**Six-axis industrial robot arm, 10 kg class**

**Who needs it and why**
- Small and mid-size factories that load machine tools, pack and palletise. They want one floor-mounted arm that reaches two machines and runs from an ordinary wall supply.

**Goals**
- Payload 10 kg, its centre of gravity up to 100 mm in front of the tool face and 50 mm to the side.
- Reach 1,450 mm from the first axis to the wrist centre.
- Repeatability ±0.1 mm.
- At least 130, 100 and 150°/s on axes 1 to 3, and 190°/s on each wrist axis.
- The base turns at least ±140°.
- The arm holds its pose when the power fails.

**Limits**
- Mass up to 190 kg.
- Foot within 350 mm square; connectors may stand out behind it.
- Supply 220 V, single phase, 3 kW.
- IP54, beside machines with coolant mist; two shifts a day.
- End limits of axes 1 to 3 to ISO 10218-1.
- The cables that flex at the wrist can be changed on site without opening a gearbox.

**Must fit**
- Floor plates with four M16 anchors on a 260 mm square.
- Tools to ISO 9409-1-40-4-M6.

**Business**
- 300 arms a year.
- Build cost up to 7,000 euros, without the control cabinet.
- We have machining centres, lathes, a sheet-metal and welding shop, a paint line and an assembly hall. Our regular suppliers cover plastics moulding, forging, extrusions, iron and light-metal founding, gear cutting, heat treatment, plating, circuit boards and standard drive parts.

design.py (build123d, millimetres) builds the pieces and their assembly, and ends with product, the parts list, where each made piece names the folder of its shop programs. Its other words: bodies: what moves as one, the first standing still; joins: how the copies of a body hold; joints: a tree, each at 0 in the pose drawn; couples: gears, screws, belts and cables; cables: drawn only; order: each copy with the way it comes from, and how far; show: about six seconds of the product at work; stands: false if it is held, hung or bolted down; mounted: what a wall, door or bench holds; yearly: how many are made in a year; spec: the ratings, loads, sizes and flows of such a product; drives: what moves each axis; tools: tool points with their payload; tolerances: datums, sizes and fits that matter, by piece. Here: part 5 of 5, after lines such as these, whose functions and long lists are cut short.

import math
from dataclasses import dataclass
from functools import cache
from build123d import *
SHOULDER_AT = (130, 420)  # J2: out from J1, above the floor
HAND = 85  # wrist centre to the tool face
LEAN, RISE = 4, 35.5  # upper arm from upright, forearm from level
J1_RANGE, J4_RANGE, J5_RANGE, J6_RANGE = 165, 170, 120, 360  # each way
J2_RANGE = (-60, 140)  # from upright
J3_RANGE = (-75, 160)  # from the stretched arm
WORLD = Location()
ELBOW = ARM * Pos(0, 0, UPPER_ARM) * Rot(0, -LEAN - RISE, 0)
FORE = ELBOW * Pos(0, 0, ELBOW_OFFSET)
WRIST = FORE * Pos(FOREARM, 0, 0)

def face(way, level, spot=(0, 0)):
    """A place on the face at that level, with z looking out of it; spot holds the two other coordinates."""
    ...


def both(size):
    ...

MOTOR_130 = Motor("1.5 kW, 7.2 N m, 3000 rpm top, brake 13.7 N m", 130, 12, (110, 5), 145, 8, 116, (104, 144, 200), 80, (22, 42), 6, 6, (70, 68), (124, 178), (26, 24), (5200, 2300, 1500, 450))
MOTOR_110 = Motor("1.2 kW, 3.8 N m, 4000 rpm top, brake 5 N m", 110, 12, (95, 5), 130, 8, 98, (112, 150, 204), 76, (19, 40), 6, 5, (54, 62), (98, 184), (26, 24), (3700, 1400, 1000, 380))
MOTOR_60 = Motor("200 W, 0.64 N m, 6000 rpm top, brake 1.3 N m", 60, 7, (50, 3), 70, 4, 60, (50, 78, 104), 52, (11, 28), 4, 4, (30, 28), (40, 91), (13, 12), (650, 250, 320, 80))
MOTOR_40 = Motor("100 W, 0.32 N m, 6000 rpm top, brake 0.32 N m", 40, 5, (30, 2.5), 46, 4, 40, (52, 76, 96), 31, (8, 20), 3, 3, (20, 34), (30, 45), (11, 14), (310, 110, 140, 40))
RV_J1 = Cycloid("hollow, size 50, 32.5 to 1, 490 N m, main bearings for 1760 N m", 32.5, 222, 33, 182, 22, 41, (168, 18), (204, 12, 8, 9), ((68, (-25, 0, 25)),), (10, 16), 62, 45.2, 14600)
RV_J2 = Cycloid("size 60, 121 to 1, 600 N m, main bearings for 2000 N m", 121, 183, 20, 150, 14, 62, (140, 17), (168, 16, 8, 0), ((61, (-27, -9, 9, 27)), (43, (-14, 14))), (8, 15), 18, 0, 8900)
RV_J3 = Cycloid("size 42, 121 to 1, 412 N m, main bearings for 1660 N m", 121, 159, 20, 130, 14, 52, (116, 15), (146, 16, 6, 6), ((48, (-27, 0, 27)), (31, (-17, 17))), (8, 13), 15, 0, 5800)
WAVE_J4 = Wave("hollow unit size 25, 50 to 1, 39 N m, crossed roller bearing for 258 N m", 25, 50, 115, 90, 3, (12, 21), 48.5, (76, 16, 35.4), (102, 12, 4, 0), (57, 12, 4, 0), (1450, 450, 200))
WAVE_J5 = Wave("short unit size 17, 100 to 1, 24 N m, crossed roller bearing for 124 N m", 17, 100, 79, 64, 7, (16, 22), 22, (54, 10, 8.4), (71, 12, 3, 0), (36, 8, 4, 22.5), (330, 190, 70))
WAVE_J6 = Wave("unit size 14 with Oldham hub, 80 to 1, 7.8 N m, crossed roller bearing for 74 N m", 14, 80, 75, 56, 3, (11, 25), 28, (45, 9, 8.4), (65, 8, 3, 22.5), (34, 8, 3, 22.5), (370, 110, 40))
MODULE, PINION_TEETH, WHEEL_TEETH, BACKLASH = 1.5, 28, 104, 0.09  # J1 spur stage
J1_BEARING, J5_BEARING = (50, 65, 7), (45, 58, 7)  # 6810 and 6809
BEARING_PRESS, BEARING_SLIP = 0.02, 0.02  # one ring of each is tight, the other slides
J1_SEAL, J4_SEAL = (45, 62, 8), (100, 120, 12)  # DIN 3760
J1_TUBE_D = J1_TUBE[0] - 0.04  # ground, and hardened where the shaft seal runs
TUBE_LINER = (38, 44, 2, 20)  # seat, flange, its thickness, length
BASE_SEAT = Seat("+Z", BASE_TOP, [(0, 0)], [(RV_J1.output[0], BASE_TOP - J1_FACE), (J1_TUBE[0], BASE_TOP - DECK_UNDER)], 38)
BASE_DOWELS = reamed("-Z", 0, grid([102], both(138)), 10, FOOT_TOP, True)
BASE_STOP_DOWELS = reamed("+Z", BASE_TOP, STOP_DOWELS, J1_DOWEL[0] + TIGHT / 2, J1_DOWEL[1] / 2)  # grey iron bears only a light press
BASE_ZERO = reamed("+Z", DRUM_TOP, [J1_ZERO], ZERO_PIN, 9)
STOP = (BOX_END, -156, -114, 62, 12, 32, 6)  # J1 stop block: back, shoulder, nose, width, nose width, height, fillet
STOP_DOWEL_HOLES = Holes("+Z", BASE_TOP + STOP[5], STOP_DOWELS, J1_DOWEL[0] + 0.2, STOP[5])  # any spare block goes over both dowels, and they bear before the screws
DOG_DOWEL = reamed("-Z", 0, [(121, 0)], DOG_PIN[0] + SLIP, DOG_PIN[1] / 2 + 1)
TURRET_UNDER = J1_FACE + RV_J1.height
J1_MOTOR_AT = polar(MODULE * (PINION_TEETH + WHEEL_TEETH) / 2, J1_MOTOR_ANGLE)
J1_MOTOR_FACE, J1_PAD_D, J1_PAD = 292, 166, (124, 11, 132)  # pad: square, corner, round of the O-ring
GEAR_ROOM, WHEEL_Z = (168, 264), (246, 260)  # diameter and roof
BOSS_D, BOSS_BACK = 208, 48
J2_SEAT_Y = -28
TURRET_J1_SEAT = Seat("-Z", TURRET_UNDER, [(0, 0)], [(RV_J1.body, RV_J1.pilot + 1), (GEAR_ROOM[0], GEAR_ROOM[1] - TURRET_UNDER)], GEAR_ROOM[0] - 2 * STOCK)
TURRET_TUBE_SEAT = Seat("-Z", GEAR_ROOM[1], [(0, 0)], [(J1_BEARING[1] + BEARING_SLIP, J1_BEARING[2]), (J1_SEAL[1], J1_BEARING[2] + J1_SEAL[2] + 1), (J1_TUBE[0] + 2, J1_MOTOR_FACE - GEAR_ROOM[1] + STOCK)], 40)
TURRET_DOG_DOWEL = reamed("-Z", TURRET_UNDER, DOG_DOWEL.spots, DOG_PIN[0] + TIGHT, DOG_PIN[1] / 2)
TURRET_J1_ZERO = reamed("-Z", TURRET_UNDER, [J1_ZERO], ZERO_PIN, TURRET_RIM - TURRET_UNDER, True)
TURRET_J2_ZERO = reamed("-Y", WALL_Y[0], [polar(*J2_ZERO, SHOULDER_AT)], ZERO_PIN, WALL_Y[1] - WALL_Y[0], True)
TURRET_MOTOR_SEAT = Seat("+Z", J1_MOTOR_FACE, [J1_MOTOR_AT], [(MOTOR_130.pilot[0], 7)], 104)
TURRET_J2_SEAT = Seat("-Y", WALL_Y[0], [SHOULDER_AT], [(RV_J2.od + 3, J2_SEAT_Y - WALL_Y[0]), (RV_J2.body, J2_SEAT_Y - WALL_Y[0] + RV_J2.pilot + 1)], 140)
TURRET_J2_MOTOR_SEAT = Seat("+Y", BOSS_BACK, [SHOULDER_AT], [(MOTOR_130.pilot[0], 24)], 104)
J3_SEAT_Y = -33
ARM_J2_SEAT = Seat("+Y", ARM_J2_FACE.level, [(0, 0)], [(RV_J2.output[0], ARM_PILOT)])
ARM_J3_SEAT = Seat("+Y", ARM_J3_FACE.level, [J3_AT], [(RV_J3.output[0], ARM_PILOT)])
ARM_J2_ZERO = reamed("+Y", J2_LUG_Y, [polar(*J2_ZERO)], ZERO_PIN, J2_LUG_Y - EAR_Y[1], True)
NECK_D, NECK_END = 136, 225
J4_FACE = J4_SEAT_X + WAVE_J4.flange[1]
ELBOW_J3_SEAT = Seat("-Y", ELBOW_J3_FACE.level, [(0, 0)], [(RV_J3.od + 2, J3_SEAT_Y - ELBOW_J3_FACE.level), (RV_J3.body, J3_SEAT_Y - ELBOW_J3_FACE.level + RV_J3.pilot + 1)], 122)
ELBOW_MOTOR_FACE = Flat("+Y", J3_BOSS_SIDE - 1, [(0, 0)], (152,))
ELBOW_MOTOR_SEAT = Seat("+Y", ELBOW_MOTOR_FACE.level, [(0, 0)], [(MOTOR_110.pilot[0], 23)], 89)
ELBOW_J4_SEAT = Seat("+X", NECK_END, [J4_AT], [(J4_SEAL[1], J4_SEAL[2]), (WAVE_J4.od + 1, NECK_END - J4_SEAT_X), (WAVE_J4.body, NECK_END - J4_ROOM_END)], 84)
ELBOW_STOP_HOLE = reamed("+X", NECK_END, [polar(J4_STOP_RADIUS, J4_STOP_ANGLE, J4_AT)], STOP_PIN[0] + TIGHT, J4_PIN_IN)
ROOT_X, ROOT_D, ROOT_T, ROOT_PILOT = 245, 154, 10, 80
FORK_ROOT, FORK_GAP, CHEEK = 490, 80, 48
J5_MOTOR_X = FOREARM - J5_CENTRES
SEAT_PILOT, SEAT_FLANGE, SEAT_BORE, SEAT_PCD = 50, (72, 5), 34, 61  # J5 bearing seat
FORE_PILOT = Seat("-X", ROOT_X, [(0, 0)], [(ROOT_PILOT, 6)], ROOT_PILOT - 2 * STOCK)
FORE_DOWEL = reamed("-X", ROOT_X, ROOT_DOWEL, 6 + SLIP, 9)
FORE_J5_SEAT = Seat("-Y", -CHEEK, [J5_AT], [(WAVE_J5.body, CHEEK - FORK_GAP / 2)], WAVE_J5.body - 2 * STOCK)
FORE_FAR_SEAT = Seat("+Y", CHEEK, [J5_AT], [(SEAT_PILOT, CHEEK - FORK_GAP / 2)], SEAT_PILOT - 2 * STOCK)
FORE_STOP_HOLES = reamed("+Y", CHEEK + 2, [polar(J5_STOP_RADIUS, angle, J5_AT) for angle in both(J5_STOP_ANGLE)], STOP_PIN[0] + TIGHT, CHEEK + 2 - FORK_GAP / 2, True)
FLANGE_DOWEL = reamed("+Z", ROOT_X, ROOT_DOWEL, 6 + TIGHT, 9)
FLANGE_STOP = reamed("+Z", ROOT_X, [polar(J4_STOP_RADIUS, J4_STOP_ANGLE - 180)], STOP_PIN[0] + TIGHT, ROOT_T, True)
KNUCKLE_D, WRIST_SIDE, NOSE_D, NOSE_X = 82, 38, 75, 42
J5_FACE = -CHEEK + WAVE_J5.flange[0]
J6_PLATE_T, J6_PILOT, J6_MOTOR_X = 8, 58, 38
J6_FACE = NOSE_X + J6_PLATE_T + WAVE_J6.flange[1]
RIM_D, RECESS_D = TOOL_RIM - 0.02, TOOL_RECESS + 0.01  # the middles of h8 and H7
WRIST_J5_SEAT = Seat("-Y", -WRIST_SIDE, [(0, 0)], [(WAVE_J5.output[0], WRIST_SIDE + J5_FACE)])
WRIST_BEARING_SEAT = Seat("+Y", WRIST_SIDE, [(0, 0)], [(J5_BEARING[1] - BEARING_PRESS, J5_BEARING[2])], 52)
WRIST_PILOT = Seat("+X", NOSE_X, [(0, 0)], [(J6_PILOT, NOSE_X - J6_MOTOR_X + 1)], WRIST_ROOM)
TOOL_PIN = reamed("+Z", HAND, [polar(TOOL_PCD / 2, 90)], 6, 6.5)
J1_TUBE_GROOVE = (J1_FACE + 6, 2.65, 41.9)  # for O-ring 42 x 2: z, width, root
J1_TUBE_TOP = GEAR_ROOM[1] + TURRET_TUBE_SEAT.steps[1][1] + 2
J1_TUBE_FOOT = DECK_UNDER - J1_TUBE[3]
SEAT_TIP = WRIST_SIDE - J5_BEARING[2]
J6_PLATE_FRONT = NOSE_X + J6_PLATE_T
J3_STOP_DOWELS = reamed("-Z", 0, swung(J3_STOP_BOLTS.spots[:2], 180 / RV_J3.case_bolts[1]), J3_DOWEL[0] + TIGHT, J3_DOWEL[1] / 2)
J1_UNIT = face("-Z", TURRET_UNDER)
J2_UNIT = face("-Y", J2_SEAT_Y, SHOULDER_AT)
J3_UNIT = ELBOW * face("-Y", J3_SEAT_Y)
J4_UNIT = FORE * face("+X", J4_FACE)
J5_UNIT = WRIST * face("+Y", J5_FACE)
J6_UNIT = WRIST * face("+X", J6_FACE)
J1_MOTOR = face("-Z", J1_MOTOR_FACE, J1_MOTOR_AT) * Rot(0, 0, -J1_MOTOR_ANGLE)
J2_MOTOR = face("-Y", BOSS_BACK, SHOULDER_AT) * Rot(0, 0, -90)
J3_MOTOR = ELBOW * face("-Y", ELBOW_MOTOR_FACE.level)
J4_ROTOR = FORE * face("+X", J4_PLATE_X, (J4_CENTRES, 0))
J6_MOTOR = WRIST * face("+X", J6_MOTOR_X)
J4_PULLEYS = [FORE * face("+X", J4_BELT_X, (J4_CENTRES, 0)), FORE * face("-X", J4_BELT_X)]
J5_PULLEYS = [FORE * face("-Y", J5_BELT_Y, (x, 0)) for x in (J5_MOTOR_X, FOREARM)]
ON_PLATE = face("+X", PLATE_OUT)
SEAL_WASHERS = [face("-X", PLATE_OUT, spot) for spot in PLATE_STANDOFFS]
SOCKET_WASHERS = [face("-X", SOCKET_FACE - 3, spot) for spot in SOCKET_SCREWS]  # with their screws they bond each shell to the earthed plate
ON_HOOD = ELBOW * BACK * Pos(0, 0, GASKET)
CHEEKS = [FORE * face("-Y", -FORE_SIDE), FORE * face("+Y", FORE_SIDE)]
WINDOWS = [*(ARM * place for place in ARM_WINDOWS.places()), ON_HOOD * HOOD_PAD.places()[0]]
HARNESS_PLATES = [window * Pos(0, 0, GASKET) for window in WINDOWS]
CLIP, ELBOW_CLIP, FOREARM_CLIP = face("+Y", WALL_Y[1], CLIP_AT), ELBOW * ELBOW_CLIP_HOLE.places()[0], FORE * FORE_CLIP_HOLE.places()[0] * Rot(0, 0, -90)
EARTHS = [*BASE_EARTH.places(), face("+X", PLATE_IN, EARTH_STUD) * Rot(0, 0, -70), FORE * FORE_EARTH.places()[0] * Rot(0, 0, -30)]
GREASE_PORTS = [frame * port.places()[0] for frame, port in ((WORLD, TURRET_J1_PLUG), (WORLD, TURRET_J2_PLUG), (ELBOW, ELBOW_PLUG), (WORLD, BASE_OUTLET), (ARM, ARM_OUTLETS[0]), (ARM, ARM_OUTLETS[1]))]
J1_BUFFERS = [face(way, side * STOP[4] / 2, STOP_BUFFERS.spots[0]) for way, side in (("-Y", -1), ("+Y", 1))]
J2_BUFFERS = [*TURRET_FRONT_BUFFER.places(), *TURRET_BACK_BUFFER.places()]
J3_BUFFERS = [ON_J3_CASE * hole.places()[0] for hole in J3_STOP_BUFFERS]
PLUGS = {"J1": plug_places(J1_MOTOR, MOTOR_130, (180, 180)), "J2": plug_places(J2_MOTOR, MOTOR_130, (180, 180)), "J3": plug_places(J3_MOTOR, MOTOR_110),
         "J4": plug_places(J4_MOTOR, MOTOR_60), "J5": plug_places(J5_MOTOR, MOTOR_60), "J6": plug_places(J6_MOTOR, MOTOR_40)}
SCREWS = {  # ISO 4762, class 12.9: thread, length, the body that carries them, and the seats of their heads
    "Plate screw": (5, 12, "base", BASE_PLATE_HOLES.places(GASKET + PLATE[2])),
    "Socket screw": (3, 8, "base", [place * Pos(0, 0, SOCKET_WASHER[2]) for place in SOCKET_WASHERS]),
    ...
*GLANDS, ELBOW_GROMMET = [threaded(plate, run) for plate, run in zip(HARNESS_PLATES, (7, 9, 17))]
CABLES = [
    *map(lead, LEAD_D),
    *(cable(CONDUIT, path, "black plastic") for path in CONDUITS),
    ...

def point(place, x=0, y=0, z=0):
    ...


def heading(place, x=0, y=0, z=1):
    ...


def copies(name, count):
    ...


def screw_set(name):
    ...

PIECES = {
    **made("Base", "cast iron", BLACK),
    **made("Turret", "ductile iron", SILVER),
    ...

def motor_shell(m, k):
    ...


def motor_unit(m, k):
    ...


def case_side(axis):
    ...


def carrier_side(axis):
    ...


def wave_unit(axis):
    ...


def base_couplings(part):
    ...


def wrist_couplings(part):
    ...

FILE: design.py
BODIES = {
    "base": ["Base-1", *carrier_side("J1")],
    "turret": ["Turret-1", *case_side("J1"), *case_side("J2"), *motor_shell(MOTOR_130, 1), *motor_shell(MOTOR_130, 2), *copies("Angled plug", 4), *copies("Motor O-ring", 2), *copies("Grease plug", 2),
               "J1 reducer O-ring-1", "J2 reducer O-ring-1", "J1 gear bearing outer ring-1", "J1 shaft seal-1", "J1 stop dog-1", "J1 dog dowel-1", *copies("J2 stop buffer", 2), "Harness clip-1", "Tube seal-1"],
    "J1 centre gear": ["J1 centre gear-1", "J1 gear bearing inner ring-1"],
    "J1 rotor": ["Motor 130 rotor-1", "J1 input gear-1", "Gear washer-1"],
    "J2 rotor": ["Motor 130 rotor-2", "J2 input gear-1"],
    "upper arm": ["Upper arm-1", *carrier_side("J2"), *carrier_side("J3"), *copies("Arm plate", 2), *copies("Harness gasket", 2), *copies("Harness plate", 2),
                  *copies("Conduit gland", 2), *copies("Gland nut", 2), *copies("Hub O-ring", 2), "Grease plug-5", "Grease plug-6"],
    "elbow": ["Elbow housing-1", *case_side("J3"), *motor_shell(MOTOR_110, 1), *motor_shell(MOTOR_60, 1), *copies("Motor plug", 2), "Angled plug-5", "Angled plug-6", "J3 reducer O-ring-1",
              "J3 stop block-1", *copies("J3 stop buffer", 2), *copies("J3 stop dowel", 2), "J4 stop pin-2", "Harness clip-2",
              "J3 motor O-ring-1", "Grease plug-3", "Harness gasket-3", "Elbow gasket-1", "Elbow cover-1", "Harness plate-3", "Elbow grommet-1", "J4 motor plate-1", "J4 belt-1", "J4 circular spline-1", "J4 shaft seal-1"],
    "J3 rotor": ["Motor 110 rotor-1", "J3 input gear-1"],
    "J4 rotor": ["Motor 60 rotor-1", "J4 motor pulley-1", "Pulley set screw-1"],
    "J4 generator": ["J4 wave generator-1", "J4 reducer pulley-1"],
    "forearm": ["Forearm-1", "J4 flexspline-1", "J4 output flange-1", "J4 cable tube-1", "J4 stop pin-1", "Root dowel-1", *copies("Forearm gasket", 2), *copies("Forearm cover", 2), *motor_shell(MOTOR_60, 2),
                "Motor plug-3", "Motor plug-4", "J5 motor plate-1", "J5 belt-1", "J5 circular spline-1", "J5 bearing seat-1", "J5 bearing inner ring-1",
                *copies("J5 stop pin", 2), "Forearm clip-1", "Earth lock washer-4", "Earth terminal-4", *wrist_couplings("socket"), *wrist_couplings("nut"), *wrist_couplings("plug")],
    "J5 rotor": ["Motor 60 rotor-2", "J5 motor pulley-1", "Pulley set screw-2"],
    "J5 generator": ["J5 wave generator-1", "J5 reducer pulley-1", "Pulley set screw-3"],
    "wrist": ["Wrist body-1", "J5 flexspline-1", "J5 bearing outer ring-1", "J6 motor flange-1", *motor_shell(MOTOR_40, 1), *copies("Wrist plug", 2), "J6 circular spline-1",
              *copies("J6 O-ring", 2), "Wrist O-ring-1", "Output O-ring-2"],
    "J6 rotor": ["Motor 40 rotor-1", "J6 wave generator-1"],
    "tool": ["Tool flange-1", "J6 flexspline-1", "Output O-ring-3"],
}
for name, (_, _, body, _) in SCREWS.items():
    BODIES[body] += screw_set(name)


def hinge(name, on, moves, place, span=None):
    return {"name": name, "type": "hinge", "on": on, "moves": moves, "at": point(place), "axis": heading(place), **({"range": list(span)} if span else {})}


def shaft(name, on, place):
    return hinge(name, on, name, place)


BEND = 90 - LEAN - RISE
J3_AXIS = ELBOW * face("+Y", J3_SEAT_Y)
JOINTS = [
    hinge("J1", "base", "turret", face("+Z", TURRET_UNDER), both(J1_RANGE)),
    hinge("J2", "turret", "upper arm", face("+Y", J2_SEAT_Y, SHOULDER_AT), [angle - LEAN for angle in J2_RANGE]),
    hinge("J3", "upper arm", "elbow", J3_AXIS, [angle - BEND for angle in J3_RANGE]),
    hinge("J4", "elbow", "forearm", J4_UNIT, both(J4_RANGE)),
    hinge("J5", "forearm", "wrist", J5_UNIT, both(J5_RANGE)),
    hinge("J6", "wrist", "tool", J6_UNIT, both(J6_RANGE)),
    shaft("J1 centre gear", "turret", face("+Z", GEAR_ROOM[1])),
    shaft("J1 rotor", "turret", face("+Z", J1_MOTOR_FACE, J1_MOTOR_AT)),
    shaft("J2 rotor", "turret", face("+Y", BOSS_BACK, SHOULDER_AT)),
    shaft("J3 rotor", "elbow", ELBOW * face("+Y", ELBOW_MOTOR_FACE.level)),
    shaft("J4 generator", "elbow", J4_UNIT),
    shaft("J4 rotor", "elbow", J4_ROTOR),
    shaft("J5 generator", "forearm", J5_UNIT),
    shaft("J5 rotor", "forearm", FORE * face("+Y", -CHEEK, (J5_MOTOR_X, 0))),
    shaft("J6 rotor", "wrist", J6_MOTOR),
]
COUPLES = [
    {"follows": "J1 centre gear", "drive": "J1", "ratio": -RV_J1.ratio, "between": ["J1 centre gear-1", "J1 crankshaft-1"], "unit": True},
    {"follows": "J1 rotor", "drive": "J1 centre gear", "ratio": -WHEEL_TEETH / PINION_TEETH, "between": ["J1 input gear-1", "J1 centre gear-1"]},
    {"follows": "J2 rotor", "drive": "J2", "ratio": RV_J2.ratio, "between": ["J2 input gear-1", "J2 crankshaft-1"], "unit": True},
    {"follows": "J3 rotor", "drive": "J3", "ratio": -RV_J3.ratio, "between": ["J3 input gear-1", "J3 crankshaft-1"], "unit": True},
    {"follows": "J4 generator", "drive": "J4", "ratio": -WAVE_J4.ratio, "between": ["J4 wave generator-1", "J4 flexspline-1"], "unit": True},
    {"follows": "J4 rotor", "drive": "J4 generator", "between": ["J4 motor pulley-1", "J4 reducer pulley-1"], "belt": "J4 belt-1"},
    {"follows": "J5 generator", "drive": "J5", "ratio": -WAVE_J5.ratio, "between": ["J5 wave generator-1", "J5 flexspline-1"], "unit": True},
    {"follows": "J5 rotor", "drive": "J5 generator", "between": ["J5 motor pulley-1", "J5 reducer pulley-1"], "belt": "J5 belt-1"},
    {"follows": "J6 rotor", "drive": "J6", "ratio": -WAVE_J6.ratio, "between": ["J6 wave generator-1", "J6 flexspline-1"], "unit": True},
]


def drive(joint, m, k, rated, peak, speed):
    return {"joint": joint, "by": [f"Motor {m.frame} stator-{k}", f"Motor {m.frame} rotor-{k}"], "rated": rated, "peak": peak, "speed": speed, "brake": True}


DRIVES = [drive("J1", MOTOR_130, 1, 490, 1225, 145), drive("J2", MOTOR_130, 2, 600, 1500, 120), drive("J3", MOTOR_110, 1, 360, 1030, 170),
          drive("J4", MOTOR_60, 1, 37, 98, 300), drive("J5", MOTOR_60, 2, 24, 54, 220), drive("J6", MOTOR_40, 1, 7.8, 23, 360)]
JOINS = [[a, b, "press"] for a, b in (
    ("J1 shaft seal-1", "Turret-1"), ("J1 gear bearing inner ring-1", "J1 centre gear-1"), ("J4 shaft seal-1", "Elbow housing-1"),
    ("J5 bearing outer ring-1", "Wrist body-1"), ("J4 stop pin-1", "J4 output flange-1"), ("J4 stop pin-2", "Elbow housing-1"), ("Root dowel-1", "J4 output flange-1"),
    ("Tube seal-1", "Turret-1"), ("Tube liner-1", "J1 cable tube-1"), ("Power socket cap-1", "Power socket-1"), ("Socket cap-1", "Encoder socket-1"), ("Elbow grommet-1", "Harness plate-3"),
    ("J1 dog dowel-1", "Turret-1"), *zip(copies("J1 stop dowel", 2), ["Base-1"] * 2), *zip(copies("J3 stop dowel", 2), ["J3 stop block-1"] * 2), *zip(copies("J5 stop pin", 2), ["Forearm-1"] * 2),
    *zip(copies("Clinch stud", 3), ["Connector plate-1"] * 3),
    *zip(copies("Angled plug", 6), ["Motor 130 brake-1", "Motor 130 encoder-1", "Motor 130 brake-2", "Motor 130 encoder-2", "Motor 110 stator-1", "Motor 110 encoder-1"]),
    *zip(copies("Motor plug", 4), ["Motor 60 stator-1", "Motor 60 encoder-1", "Motor 60 stator-2", "Motor 60 encoder-2"]),
    *zip(copies("Wrist plug", 2), ["Motor 40 stator-1"] * 2))]


# ---------------------------------------------------------------- order of assembly
def put(names, place, travel):
    """They come from the side that the place looks to; from the other, if the travel is negative."""
    return {"put": [names] if isinstance(names, str) else names, "from": heading(place, z=math.copysign(1, travel)), "travel": abs(travel)}


def first(names):
    return {"put": [names] if isinstance(names, str) else names}


def screw_in(name, further=2):
    _, length, _, places = SCREWS[name]
    return put(screw_set(name), places[0], length + further)


def group(name, place, travel, *steps):
    return [{"group": name, "steps": list(steps)}, put("@" + name, place, travel)]


def plug_in(name, start, places):
    return put([f"{name}-{start}", f"{name}-{start + 1}"], places[0], 8)


def wound(name):  # the loose belt is hung on the pulley with two flanges; the other slides into it while the motor plate stands slack
    return {"put": [name], "in_place": "wound"}


# Cables have no step of their own: simplified. Each lead is made beforehand with both its plugs, and is threaded from its motor toward the base by its base end,
#   which passes every tube, window, plate and nut. The conduits, glands, grommets, tube seal and clips are divided or slit, and close round the leads.
ORDER = [
    first("Base-1"),
    put("Output O-ring-1", WORLD, 10), put("Grease plug-4", GREASE_PORTS[3], 15),
    *group("turret", WORLD, 60,
           first("Turret-1"),
           put("J1 shaft seal-1", J1_UNIT, 90), put("J1 dog dowel-1", J1_UNIT, 20),
           *group("J1 reducer", J1_UNIT, 80,
                  first([*case_side("J1"), *carrier_side("J1"), "J1 centre gear-1"]), put("J1 reducer O-ring-1", J1_UNIT, -70),
                  put(["J1 gear bearing outer ring-1", "J1 gear bearing inner ring-1"], J1_UNIT, -12)),
           screw_in("J1 case screw"),
           put("J1 stop dog-1", J1_UNIT, 50), screw_in("J1 dog screw"),
           *(put(name, port, 25) for name, port in zip(copies("Grease plug", 2), GREASE_PORTS)),
           *(put(name, place, 14) for name, place in zip(copies("J2 stop buffer", 2), J2_BUFFERS))),
    screw_in("J1 carrier screw"),
    *group("J1 tube", WORLD, -160, first("J1 cable tube-1"), put("Tube O-ring-1", WORLD, 130), put("Tube liner-1", WORLD, -25)),
    screw_in("J1 tube screw"),
    *group("J1 stop", face("-X", 0), 100, first("J1 stop block-1"), *(put(name, place, 12) for name, place in zip(copies("Stop buffer", 2), J1_BUFFERS))),
    put(copies("J1 stop dowel", 2), WORLD, 50), screw_in("Stop block screw"),

    *group("J2 reducer", J2_UNIT, 80, first([*case_side("J2"), *carrier_side("J2")]), put("J2 reducer O-ring-1", J2_UNIT, -20)),
    screw_in("J2 case screw"),
    *group("upper arm", J2_UNIT, 40,
           first("Upper arm-1"), put(copies("Hub O-ring", 2), J2_UNIT, -10), put(["Grease plug-5", "Grease plug-6"], J2_UNIT, 12),
           put(copies("Arm plate", 2), J2_UNIT, 10), screw_in("Arm plate screw")),
    screw_in("J2 carrier screw"),
    put("Motor O-ring-2", J2_MOTOR, -20),
    *group("J2 motor", J2_MOTOR, -90, first(motor_unit(MOTOR_130, 2)), put("J2 input gear-1", J2_MOTOR, 45), screw_in("J2 gear screw")),
    screw_in("J2 motor screw"),

    *group("elbow", J3_AXIS, 40,
           first("Elbow housing-1"), put("Grease plug-3", GREASE_PORTS[2], 12), put("J4 stop pin-2", J4_UNIT, 15),
           *group("J3 reducer", J3_UNIT, 70, first([*case_side("J3"), *carrier_side("J3")]), put("J3 reducer O-ring-1", J3_UNIT, -20)),
           screw_in("J3 case screw"),
           *group("J3 stop", J3_UNIT, 45,
                  first("J3 stop block-1"), put(copies("J3 stop dowel", 2), J3_UNIT, -12), *(put(name, place, 12) for name, place in zip(copies("J3 stop buffer", 2), J3_BUFFERS))),
           screw_in("J3 block screw")),
    screw_in("J3 carrier screw"),
    put("J3 motor O-ring-1", J3_AXIS, 40),
    *group("J3 motor", J3_AXIS, 120, first(motor_unit(MOTOR_110, 1)), put("J3 input gear-1", J3_MOTOR, 45), screw_in("J3 gear screw")),
    screw_in("J3 motor screw"),

    *group("J4 reducer", J4_UNIT, 100, first(wave_unit("J4")), put("J4 reducer pulley-1", J4_UNIT, -10), screw_in("J4 pulley screw")),
    screw_in("J4 case screw"), wound("J4 belt-1"),
    {"group": "J4 motor", "steps": [first("J4 motor plate-1"), put(motor_unit(MOTOR_60, 1), J4_UNIT, -35), screw_in("J4 motor screw"),
                                    put("J4 motor pulley-1", J4_UNIT, 30), put("Pulley set screw-1", J4_PULLEYS[0] * face("+Y", 0), 8)]},
    {"put": ["@J4 motor"], "path": [point(Rot(0, -RISE, 0), *move) for move in ((-40, 0, 0), (0, -12, 5), (-220, 0, 0))]},  # between the cover's bosses, then aside on to its posts
    screw_in("J4 plate screw"),
    put("J4 shaft seal-1", J4_UNIT, 20),
    *group("J4 output", J4_UNIT, 40, first("J4 output flange-1"), put(["J4 stop pin-1", "Root dowel-1"], J4_UNIT, 22)),
    screw_in("J4 output screw"), put("J4 cable tube-1", J4_UNIT, 130), screw_in("J4 tube screw"),
    put("Forearm-1", J4_UNIT, 20), screw_in("Root screw"),

    *group("wrist body", J4_UNIT, 130, first("Wrist body-1"), put(["J5 bearing outer ring-1", "J5 bearing inner ring-1"], J5_UNIT, 12), put("Output O-ring-2", J5_UNIT, -12)),
    put(copies("J5 stop pin", 2), J5_UNIT, 35),
    *group("J5 reducer", J5_UNIT, -35, first(wave_unit("J5")), put("J5 reducer pulley-1", J5_UNIT, -25), put("Pulley set screw-3", J5_PULLEYS[1] * face("+Y", 0), 10)),
    screw_in("J5 case screw"), screw_in("J5 output screw"),
    *group("J5 motor", J5_UNIT, -125,
           first("J5 motor plate-1"), put(motor_unit(MOTOR_60, 2), J5_UNIT, 35), screw_in("J5 motor screw"),
           put("J5 motor pulley-1", J5_UNIT, -30), put("Pulley set screw-2", J5_PULLEYS[0] * face("+Y", 0), 8)),
    wound("J5 belt-1"), screw_in("J5 plate screw"),
    *group("J6 motor", J6_UNIT, 115,
           first("J6 motor flange-1"), put("Wrist O-ring-1", J6_UNIT, -8), put("J6 O-ring-1", J6_UNIT, -8), put("J6 O-ring-2", J6_UNIT, 8),
           put(motor_unit(MOTOR_40, 1), J6_UNIT, -25), screw_in("J6 motor screw", MOTOR_40.ends[2])),
    put(wave_unit("J6"), J6_UNIT, 25), screw_in("J6 case screw"), screw_in("J6 generator screw"),
    *group("tool flange", J6_UNIT, 15, first("Tool flange-1"), put("Output O-ring-3", J6_UNIT, -12)), screw_in("Tool flange screw"),

    # the harness in the forearm, and back through the J4 tube
    put("J5 bearing seat-1", J5_UNIT, 35), screw_in("Seat screw"),
    put(wrist_couplings("socket"), J5_UNIT, -70), put(wrist_couplings("nut"), J5_UNIT, 80),
    put("Earth lock washer-4", EARTHS[3], 10), put("Earth terminal-4", EARTHS[3], 10), screw_in("Forearm earth screw"),
    plug_in("Motor plug", 3, PLUGS["J5"]), put("Forearm clip-1", FOREARM_CLIP, 80), screw_in("Forearm clip screw"),
    plug_in("Wrist plug", 1, PLUGS["J6"]), put(wrist_couplings("plug"), J5_UNIT, 12),
    # out of the elbow: its gaskets, cover and plate slide on over the free ends
    plug_in("Motor plug", 1, PLUGS["J4"]),
    put("Elbow gasket-1", ON_HOOD, 10), put("Elbow cover-1", ON_HOOD, 25), screw_in("Elbow cover screw"),
    put("Harness gasket-3", ON_HOOD, 10),
    *group("elbow window", ON_HOOD, 15, first("Harness plate-3"), put("Elbow grommet-1", ON_HOOD, 10)), screw_in("Elbow window screw"),
    plug_in("Angled plug", 5, PLUGS["J3"]), put("Harness clip-2", ELBOW_CLIP, 20), screw_in("Elbow clip screw"),
    # down the upper arm, the large plug first
    put(copies("Harness gasket", 2), WINDOWS[0], 10),
    *group("upper window", HARNESS_PLATES[1], 20, first("Harness plate-2"), put("Conduit gland-2", GLANDS[1], 12), put("Gland nut-2", GLANDS[1], -12)),
    *group("lower window", HARNESS_PLATES[0], 20, first("Harness plate-1"), put("Conduit gland-1", GLANDS[0], 12), put("Gland nut-1", GLANDS[0], -12)),
    screw_in("Arm window screw"),
    # down the J1 tube with the leads of J1 and J2, the large plugs first, while the J1 motor is still off
    put("Tube seal-1", WORLD, 15), put("Harness clip-1", CLIP, 20), screw_in("Clip screw"),
    put("Motor O-ring-1", WORLD, 20),
    *group("J1 motor", WORLD, 70, first(motor_unit(MOTOR_130, 1)), put("J1 input gear-1", J1_MOTOR, 45), put("Gear washer-1", J1_MOTOR, 10), screw_in("J1 gear screw")),
    screw_in("J1 motor screw"),
    plug_in("Angled plug", 1, PLUGS["J1"]), plug_in("Angled plug", 3, PLUGS["J2"]),
    # in the base: the connector plate is wired on the bench, and the leads plug into it
    put(copies("Earth lock washer", 2), EARTHS[0], 10), put(copies("Earth terminal", 2), EARTHS[0], 10), screw_in("Earth screw"),
    put(["Power lead clip-1", "Encoder lead clip-1"], WORLD, -20), screw_in("Base clip screw"),
    put("Connector gasket-1", ON_PLATE, -10),
    *group("connector plate", ON_PLATE, -115,
           first("Connector plate-1"), put(copies("Clinch stud", 3), ON_PLATE, -12), put("Stud sealing washer-1", ON_PLATE, -5), screw_in("Earth stud screw"),
           put("Earth lock washer-3", ON_PLATE, 10), put("Earth terminal-3", ON_PLATE, 10), put("Earth nut-1", ON_PLATE, 10),
           put(["Power socket gasket-1", "Socket gasket-1"], ON_PLATE, -5), put(["Power socket-1", "Encoder socket-1"], ON_PLATE, -25),
           put(copies("Socket lock washer", len(SOCKET_WASHERS)), ON_PLATE, -5), screw_in("Socket screw"), put(copies("Sealing washer", len(SEAL_WASHERS)), ON_PLATE, -5),
           put(copies("Standoff", 4), ON_PLATE, 10), screw_in("Standoff screw"), put("Battery board-1", ON_PLATE, 15), screw_in("Board screw"),
           put(copies("Long standoff", 3), ON_PLATE, 12),
           *group("coupling plate", ON_PLATE, 30,
                  first("Coupling plate-1"), put("Earth block-1", ON_PLATE, -10), screw_in("Earth block screw"),
                  put(base_couplings("socket"), ON_PLATE, -20), put(base_couplings("nut"), ON_PLATE, 15)),
           screw_in("Coupling plate screw")),
    put(base_couplings("plug"), ON_PLATE, 12),
    screw_in("Plate screw"), put(["Power socket cap-1", "Socket cap-1"], ON_PLATE, -15),
    put("Floor gasket-1", WORLD, -12), put("Floor plate-1", WORLD, -12), screw_in("Floor plate screw"),
    put("Forearm gasket-1", CHEEKS[0], 25), put("Forearm cover-1", CHEEKS[0], 25), screw_in("Near cover screw"),
    put("Forearm gasket-2", CHEEKS[1], 25), put("Forearm cover-2", CHEEKS[1], 25), screw_in("Far cover screw"),
]


def held(place, d, size, position=None, **words):
    return {"at": point(place), "d": round(d, 3), "size": size, **({"position": position} if position else {}), **words}


def seat_fit(seat, step=0, size="H7", position=None):
    d, top, depth, _ = seat.bores()[step]
    return held(seat.places(-(top + depth) / 2)[0], d, size, position)


def pin_fits(holes, position=None):
    return [held(place, holes.d, "H7", position) for place in holes.places(-holes.depth / 2)]


def drawing(*features, **words):
    return {"general": "ISO 2768-mK", "features": list(features), **words}


MILLED_AT, BORED_AT, PAIRED_AT, IN_LINE = 0.05, 0.04, 0.025, 0.02  # position zones; a motor's seat and its reducer's are cut in one set-up

TOLERANCES = {
    "Base": drawing(seat_fit(BASE_SEAT), seat_fit(BASE_SEAT, 1), *pin_fits(BASE_STOP_DOWELS, BORED_AT), *pin_fits(BASE_ZERO, MILLED_AT), *pin_fits(BASE_DOWELS)),
    "J1 cable tube": drawing(held(Pos(0, 0, J1_TUBE_TOP - 8), J1_TUBE_D, "js7", ra=0.4), held(Pos(0, 0, J1_TUBE_FOOT + 10), TUBE_LINER[0], "H9"),
                             held(Pos(0, 0, J1_TUBE_GROOVE[0] + 1), J1_TUBE_GROOVE[2], "h9")),
    "J1 stop block": drawing(*(held(place, STOP_DOWEL_HOLES.d, "H11", 0.12) for place in STOP_DOWEL_HOLES.places(-STOP[5] / 2))),
    "J1 stop dog": drawing(*pin_fits(DOG_DOWEL)),
    "J3 stop block": drawing(*pin_fits(J3_STOP_DOWELS, PAIRED_AT)),
    "Turret": drawing(seat_fit(TURRET_J1_SEAT, 0, "H7", MILLED_AT), seat_fit(TURRET_TUBE_SEAT, 0, "JS7", BORED_AT), seat_fit(TURRET_TUBE_SEAT, 1, "H8"), seat_fit(TURRET_MOTOR_SEAT, 0, "H7", 0.1),
                      seat_fit(TURRET_J2_SEAT, 1, "H7", MILLED_AT), seat_fit(TURRET_J2_MOTOR_SEAT, 0, "H7", MILLED_AT),
                      *pin_fits(TURRET_DOG_DOWEL), *pin_fits(TURRET_J1_ZERO, MILLED_AT), *pin_fits(TURRET_J2_ZERO, MILLED_AT)),
    "Upper arm": drawing(seat_fit(ARM_J2_SEAT), seat_fit(ARM_J3_SEAT), *pin_fits(ARM_J2_ZERO, 2 * BORED_AT)),
    "Elbow housing": drawing(seat_fit(ELBOW_J3_SEAT, 1, "H7", MILLED_AT), seat_fit(ELBOW_MOTOR_SEAT, 0, "H7", BORED_AT), seat_fit(ELBOW_J4_SEAT, 0, "H8"), seat_fit(ELBOW_J4_SEAT, 2),
                             *pin_fits(ELBOW_STOP_HOLE)),
    "J4 output flange": drawing(held(Pos(0, 0, J4_FACE - 1), WAVE_J4.output[0], "H7"), held(Pos(0, 0, NECK_END - 6), J4_SEAL[0], "h9"), held(Pos(0, 0, ROOT_X + 2), ROOT_PILOT - 0.04, "js7"),
                                *pin_fits(FLANGE_STOP), *pin_fits(FLANGE_DOWEL)),
    "Forearm": drawing(seat_fit(FORE_PILOT), seat_fit(FORE_J5_SEAT, 0, "H7", BORED_AT), seat_fit(FORE_FAR_SEAT, 0, "H7", BORED_AT), *pin_fits(FORE_STOP_HOLES), *pin_fits(FORE_DOWEL)),
    "J5 bearing seat": drawing(held(Pos(0, 0, SEAT_TIP + 4), J5_BEARING[0] - BEARING_SLIP, "js6"), held(Pos(0, 0, CHEEK - 4), SEAT_PILOT - 0.03, "js7")),
    "Wrist body": drawing(seat_fit(WRIST_J5_SEAT, 0, "H6"), seat_fit(WRIST_BEARING_SEAT, 0, "JS6", IN_LINE), seat_fit(WRIST_PILOT),
                          datums=[[0, J5_FACE, WAVE_J5.output[0] / 2 - 3], [0, J5_FACE - 3, WAVE_J5.output[0] / 2]]),
    "J6 motor flange": drawing(held(Pos(0, 0, NOSE_X), MOTOR_40.pilot[0], "H6", IN_LINE), held(Pos(0, 0, J6_PLATE_FRONT - 2), WAVE_J6.body, "H6"), held(Pos(0, 0, NOSE_X - 0.5), J6_PILOT - 0.03, "js7"),
                               datums=[[WAVE_J6.body / 2 + 4, 0, J6_PLATE_FRONT], [WAVE_J6.body / 2, 0, J6_PLATE_FRONT - 2]]),
    "Tool flange": drawing(held(Pos(0, 0, HAND - 3), RIM_D, "js8"), held(Pos(0, 0, HAND - 3), RECESS_D, "JS7"), held(Pos(0, 0, J6_FACE - 1), WAVE_J6.output[0], "H7"), *pin_fits(TOOL_PIN)),
}

product = {
    "name": "Six-axis industrial robot arm",
    "yearly": 300,
    "pieces": PIECES,
    "bodies": BODIES,
    "joins": JOINS,
    "joints": JOINTS,
    "couples": COUPLES,
    "drives": DRIVES,
    "tools": [{"on": "Tool flange-1", "at": point(WRIST, HAND), "payload_kg": 10}],
    "cables": CABLES,
    "order": ORDER,
    "tolerances": TOLERANCES,
    "show": [
        {"move": {"J1": -85, "J2": 35, "J3": 55, "J4": 0, "J5": 35, "J6": 0}, "seconds": 1.3},
        {"move": {"J2": 52, "J3": 55, "J5": 18}, "seconds": 0.5},
        {"move": {"J2": 5, "J3": 35, "J5": 60}, "seconds": 0.7},
        {"move": {"J1": 0, "J2": -15, "J3": 45, "J4": 120, "J5": -65, "J6": 180}, "seconds": 1},
        {"move": {"J1": 85, "J2": 40, "J3": 50, "J4": 0, "J5": 35, "J6": 360}, "seconds": 1.2},
        {"move": {"J1": 0, "J2": 0, "J3": 0, "J4": 0, "J5": 0, "J6": 0}, "seconds": 1.4},
    ],
    "stands": False,
    "mounted": ["Base-1"],
    "spec": {"grams": 160000, "volts": 220, "watts": 3000, "ip": 54},
}
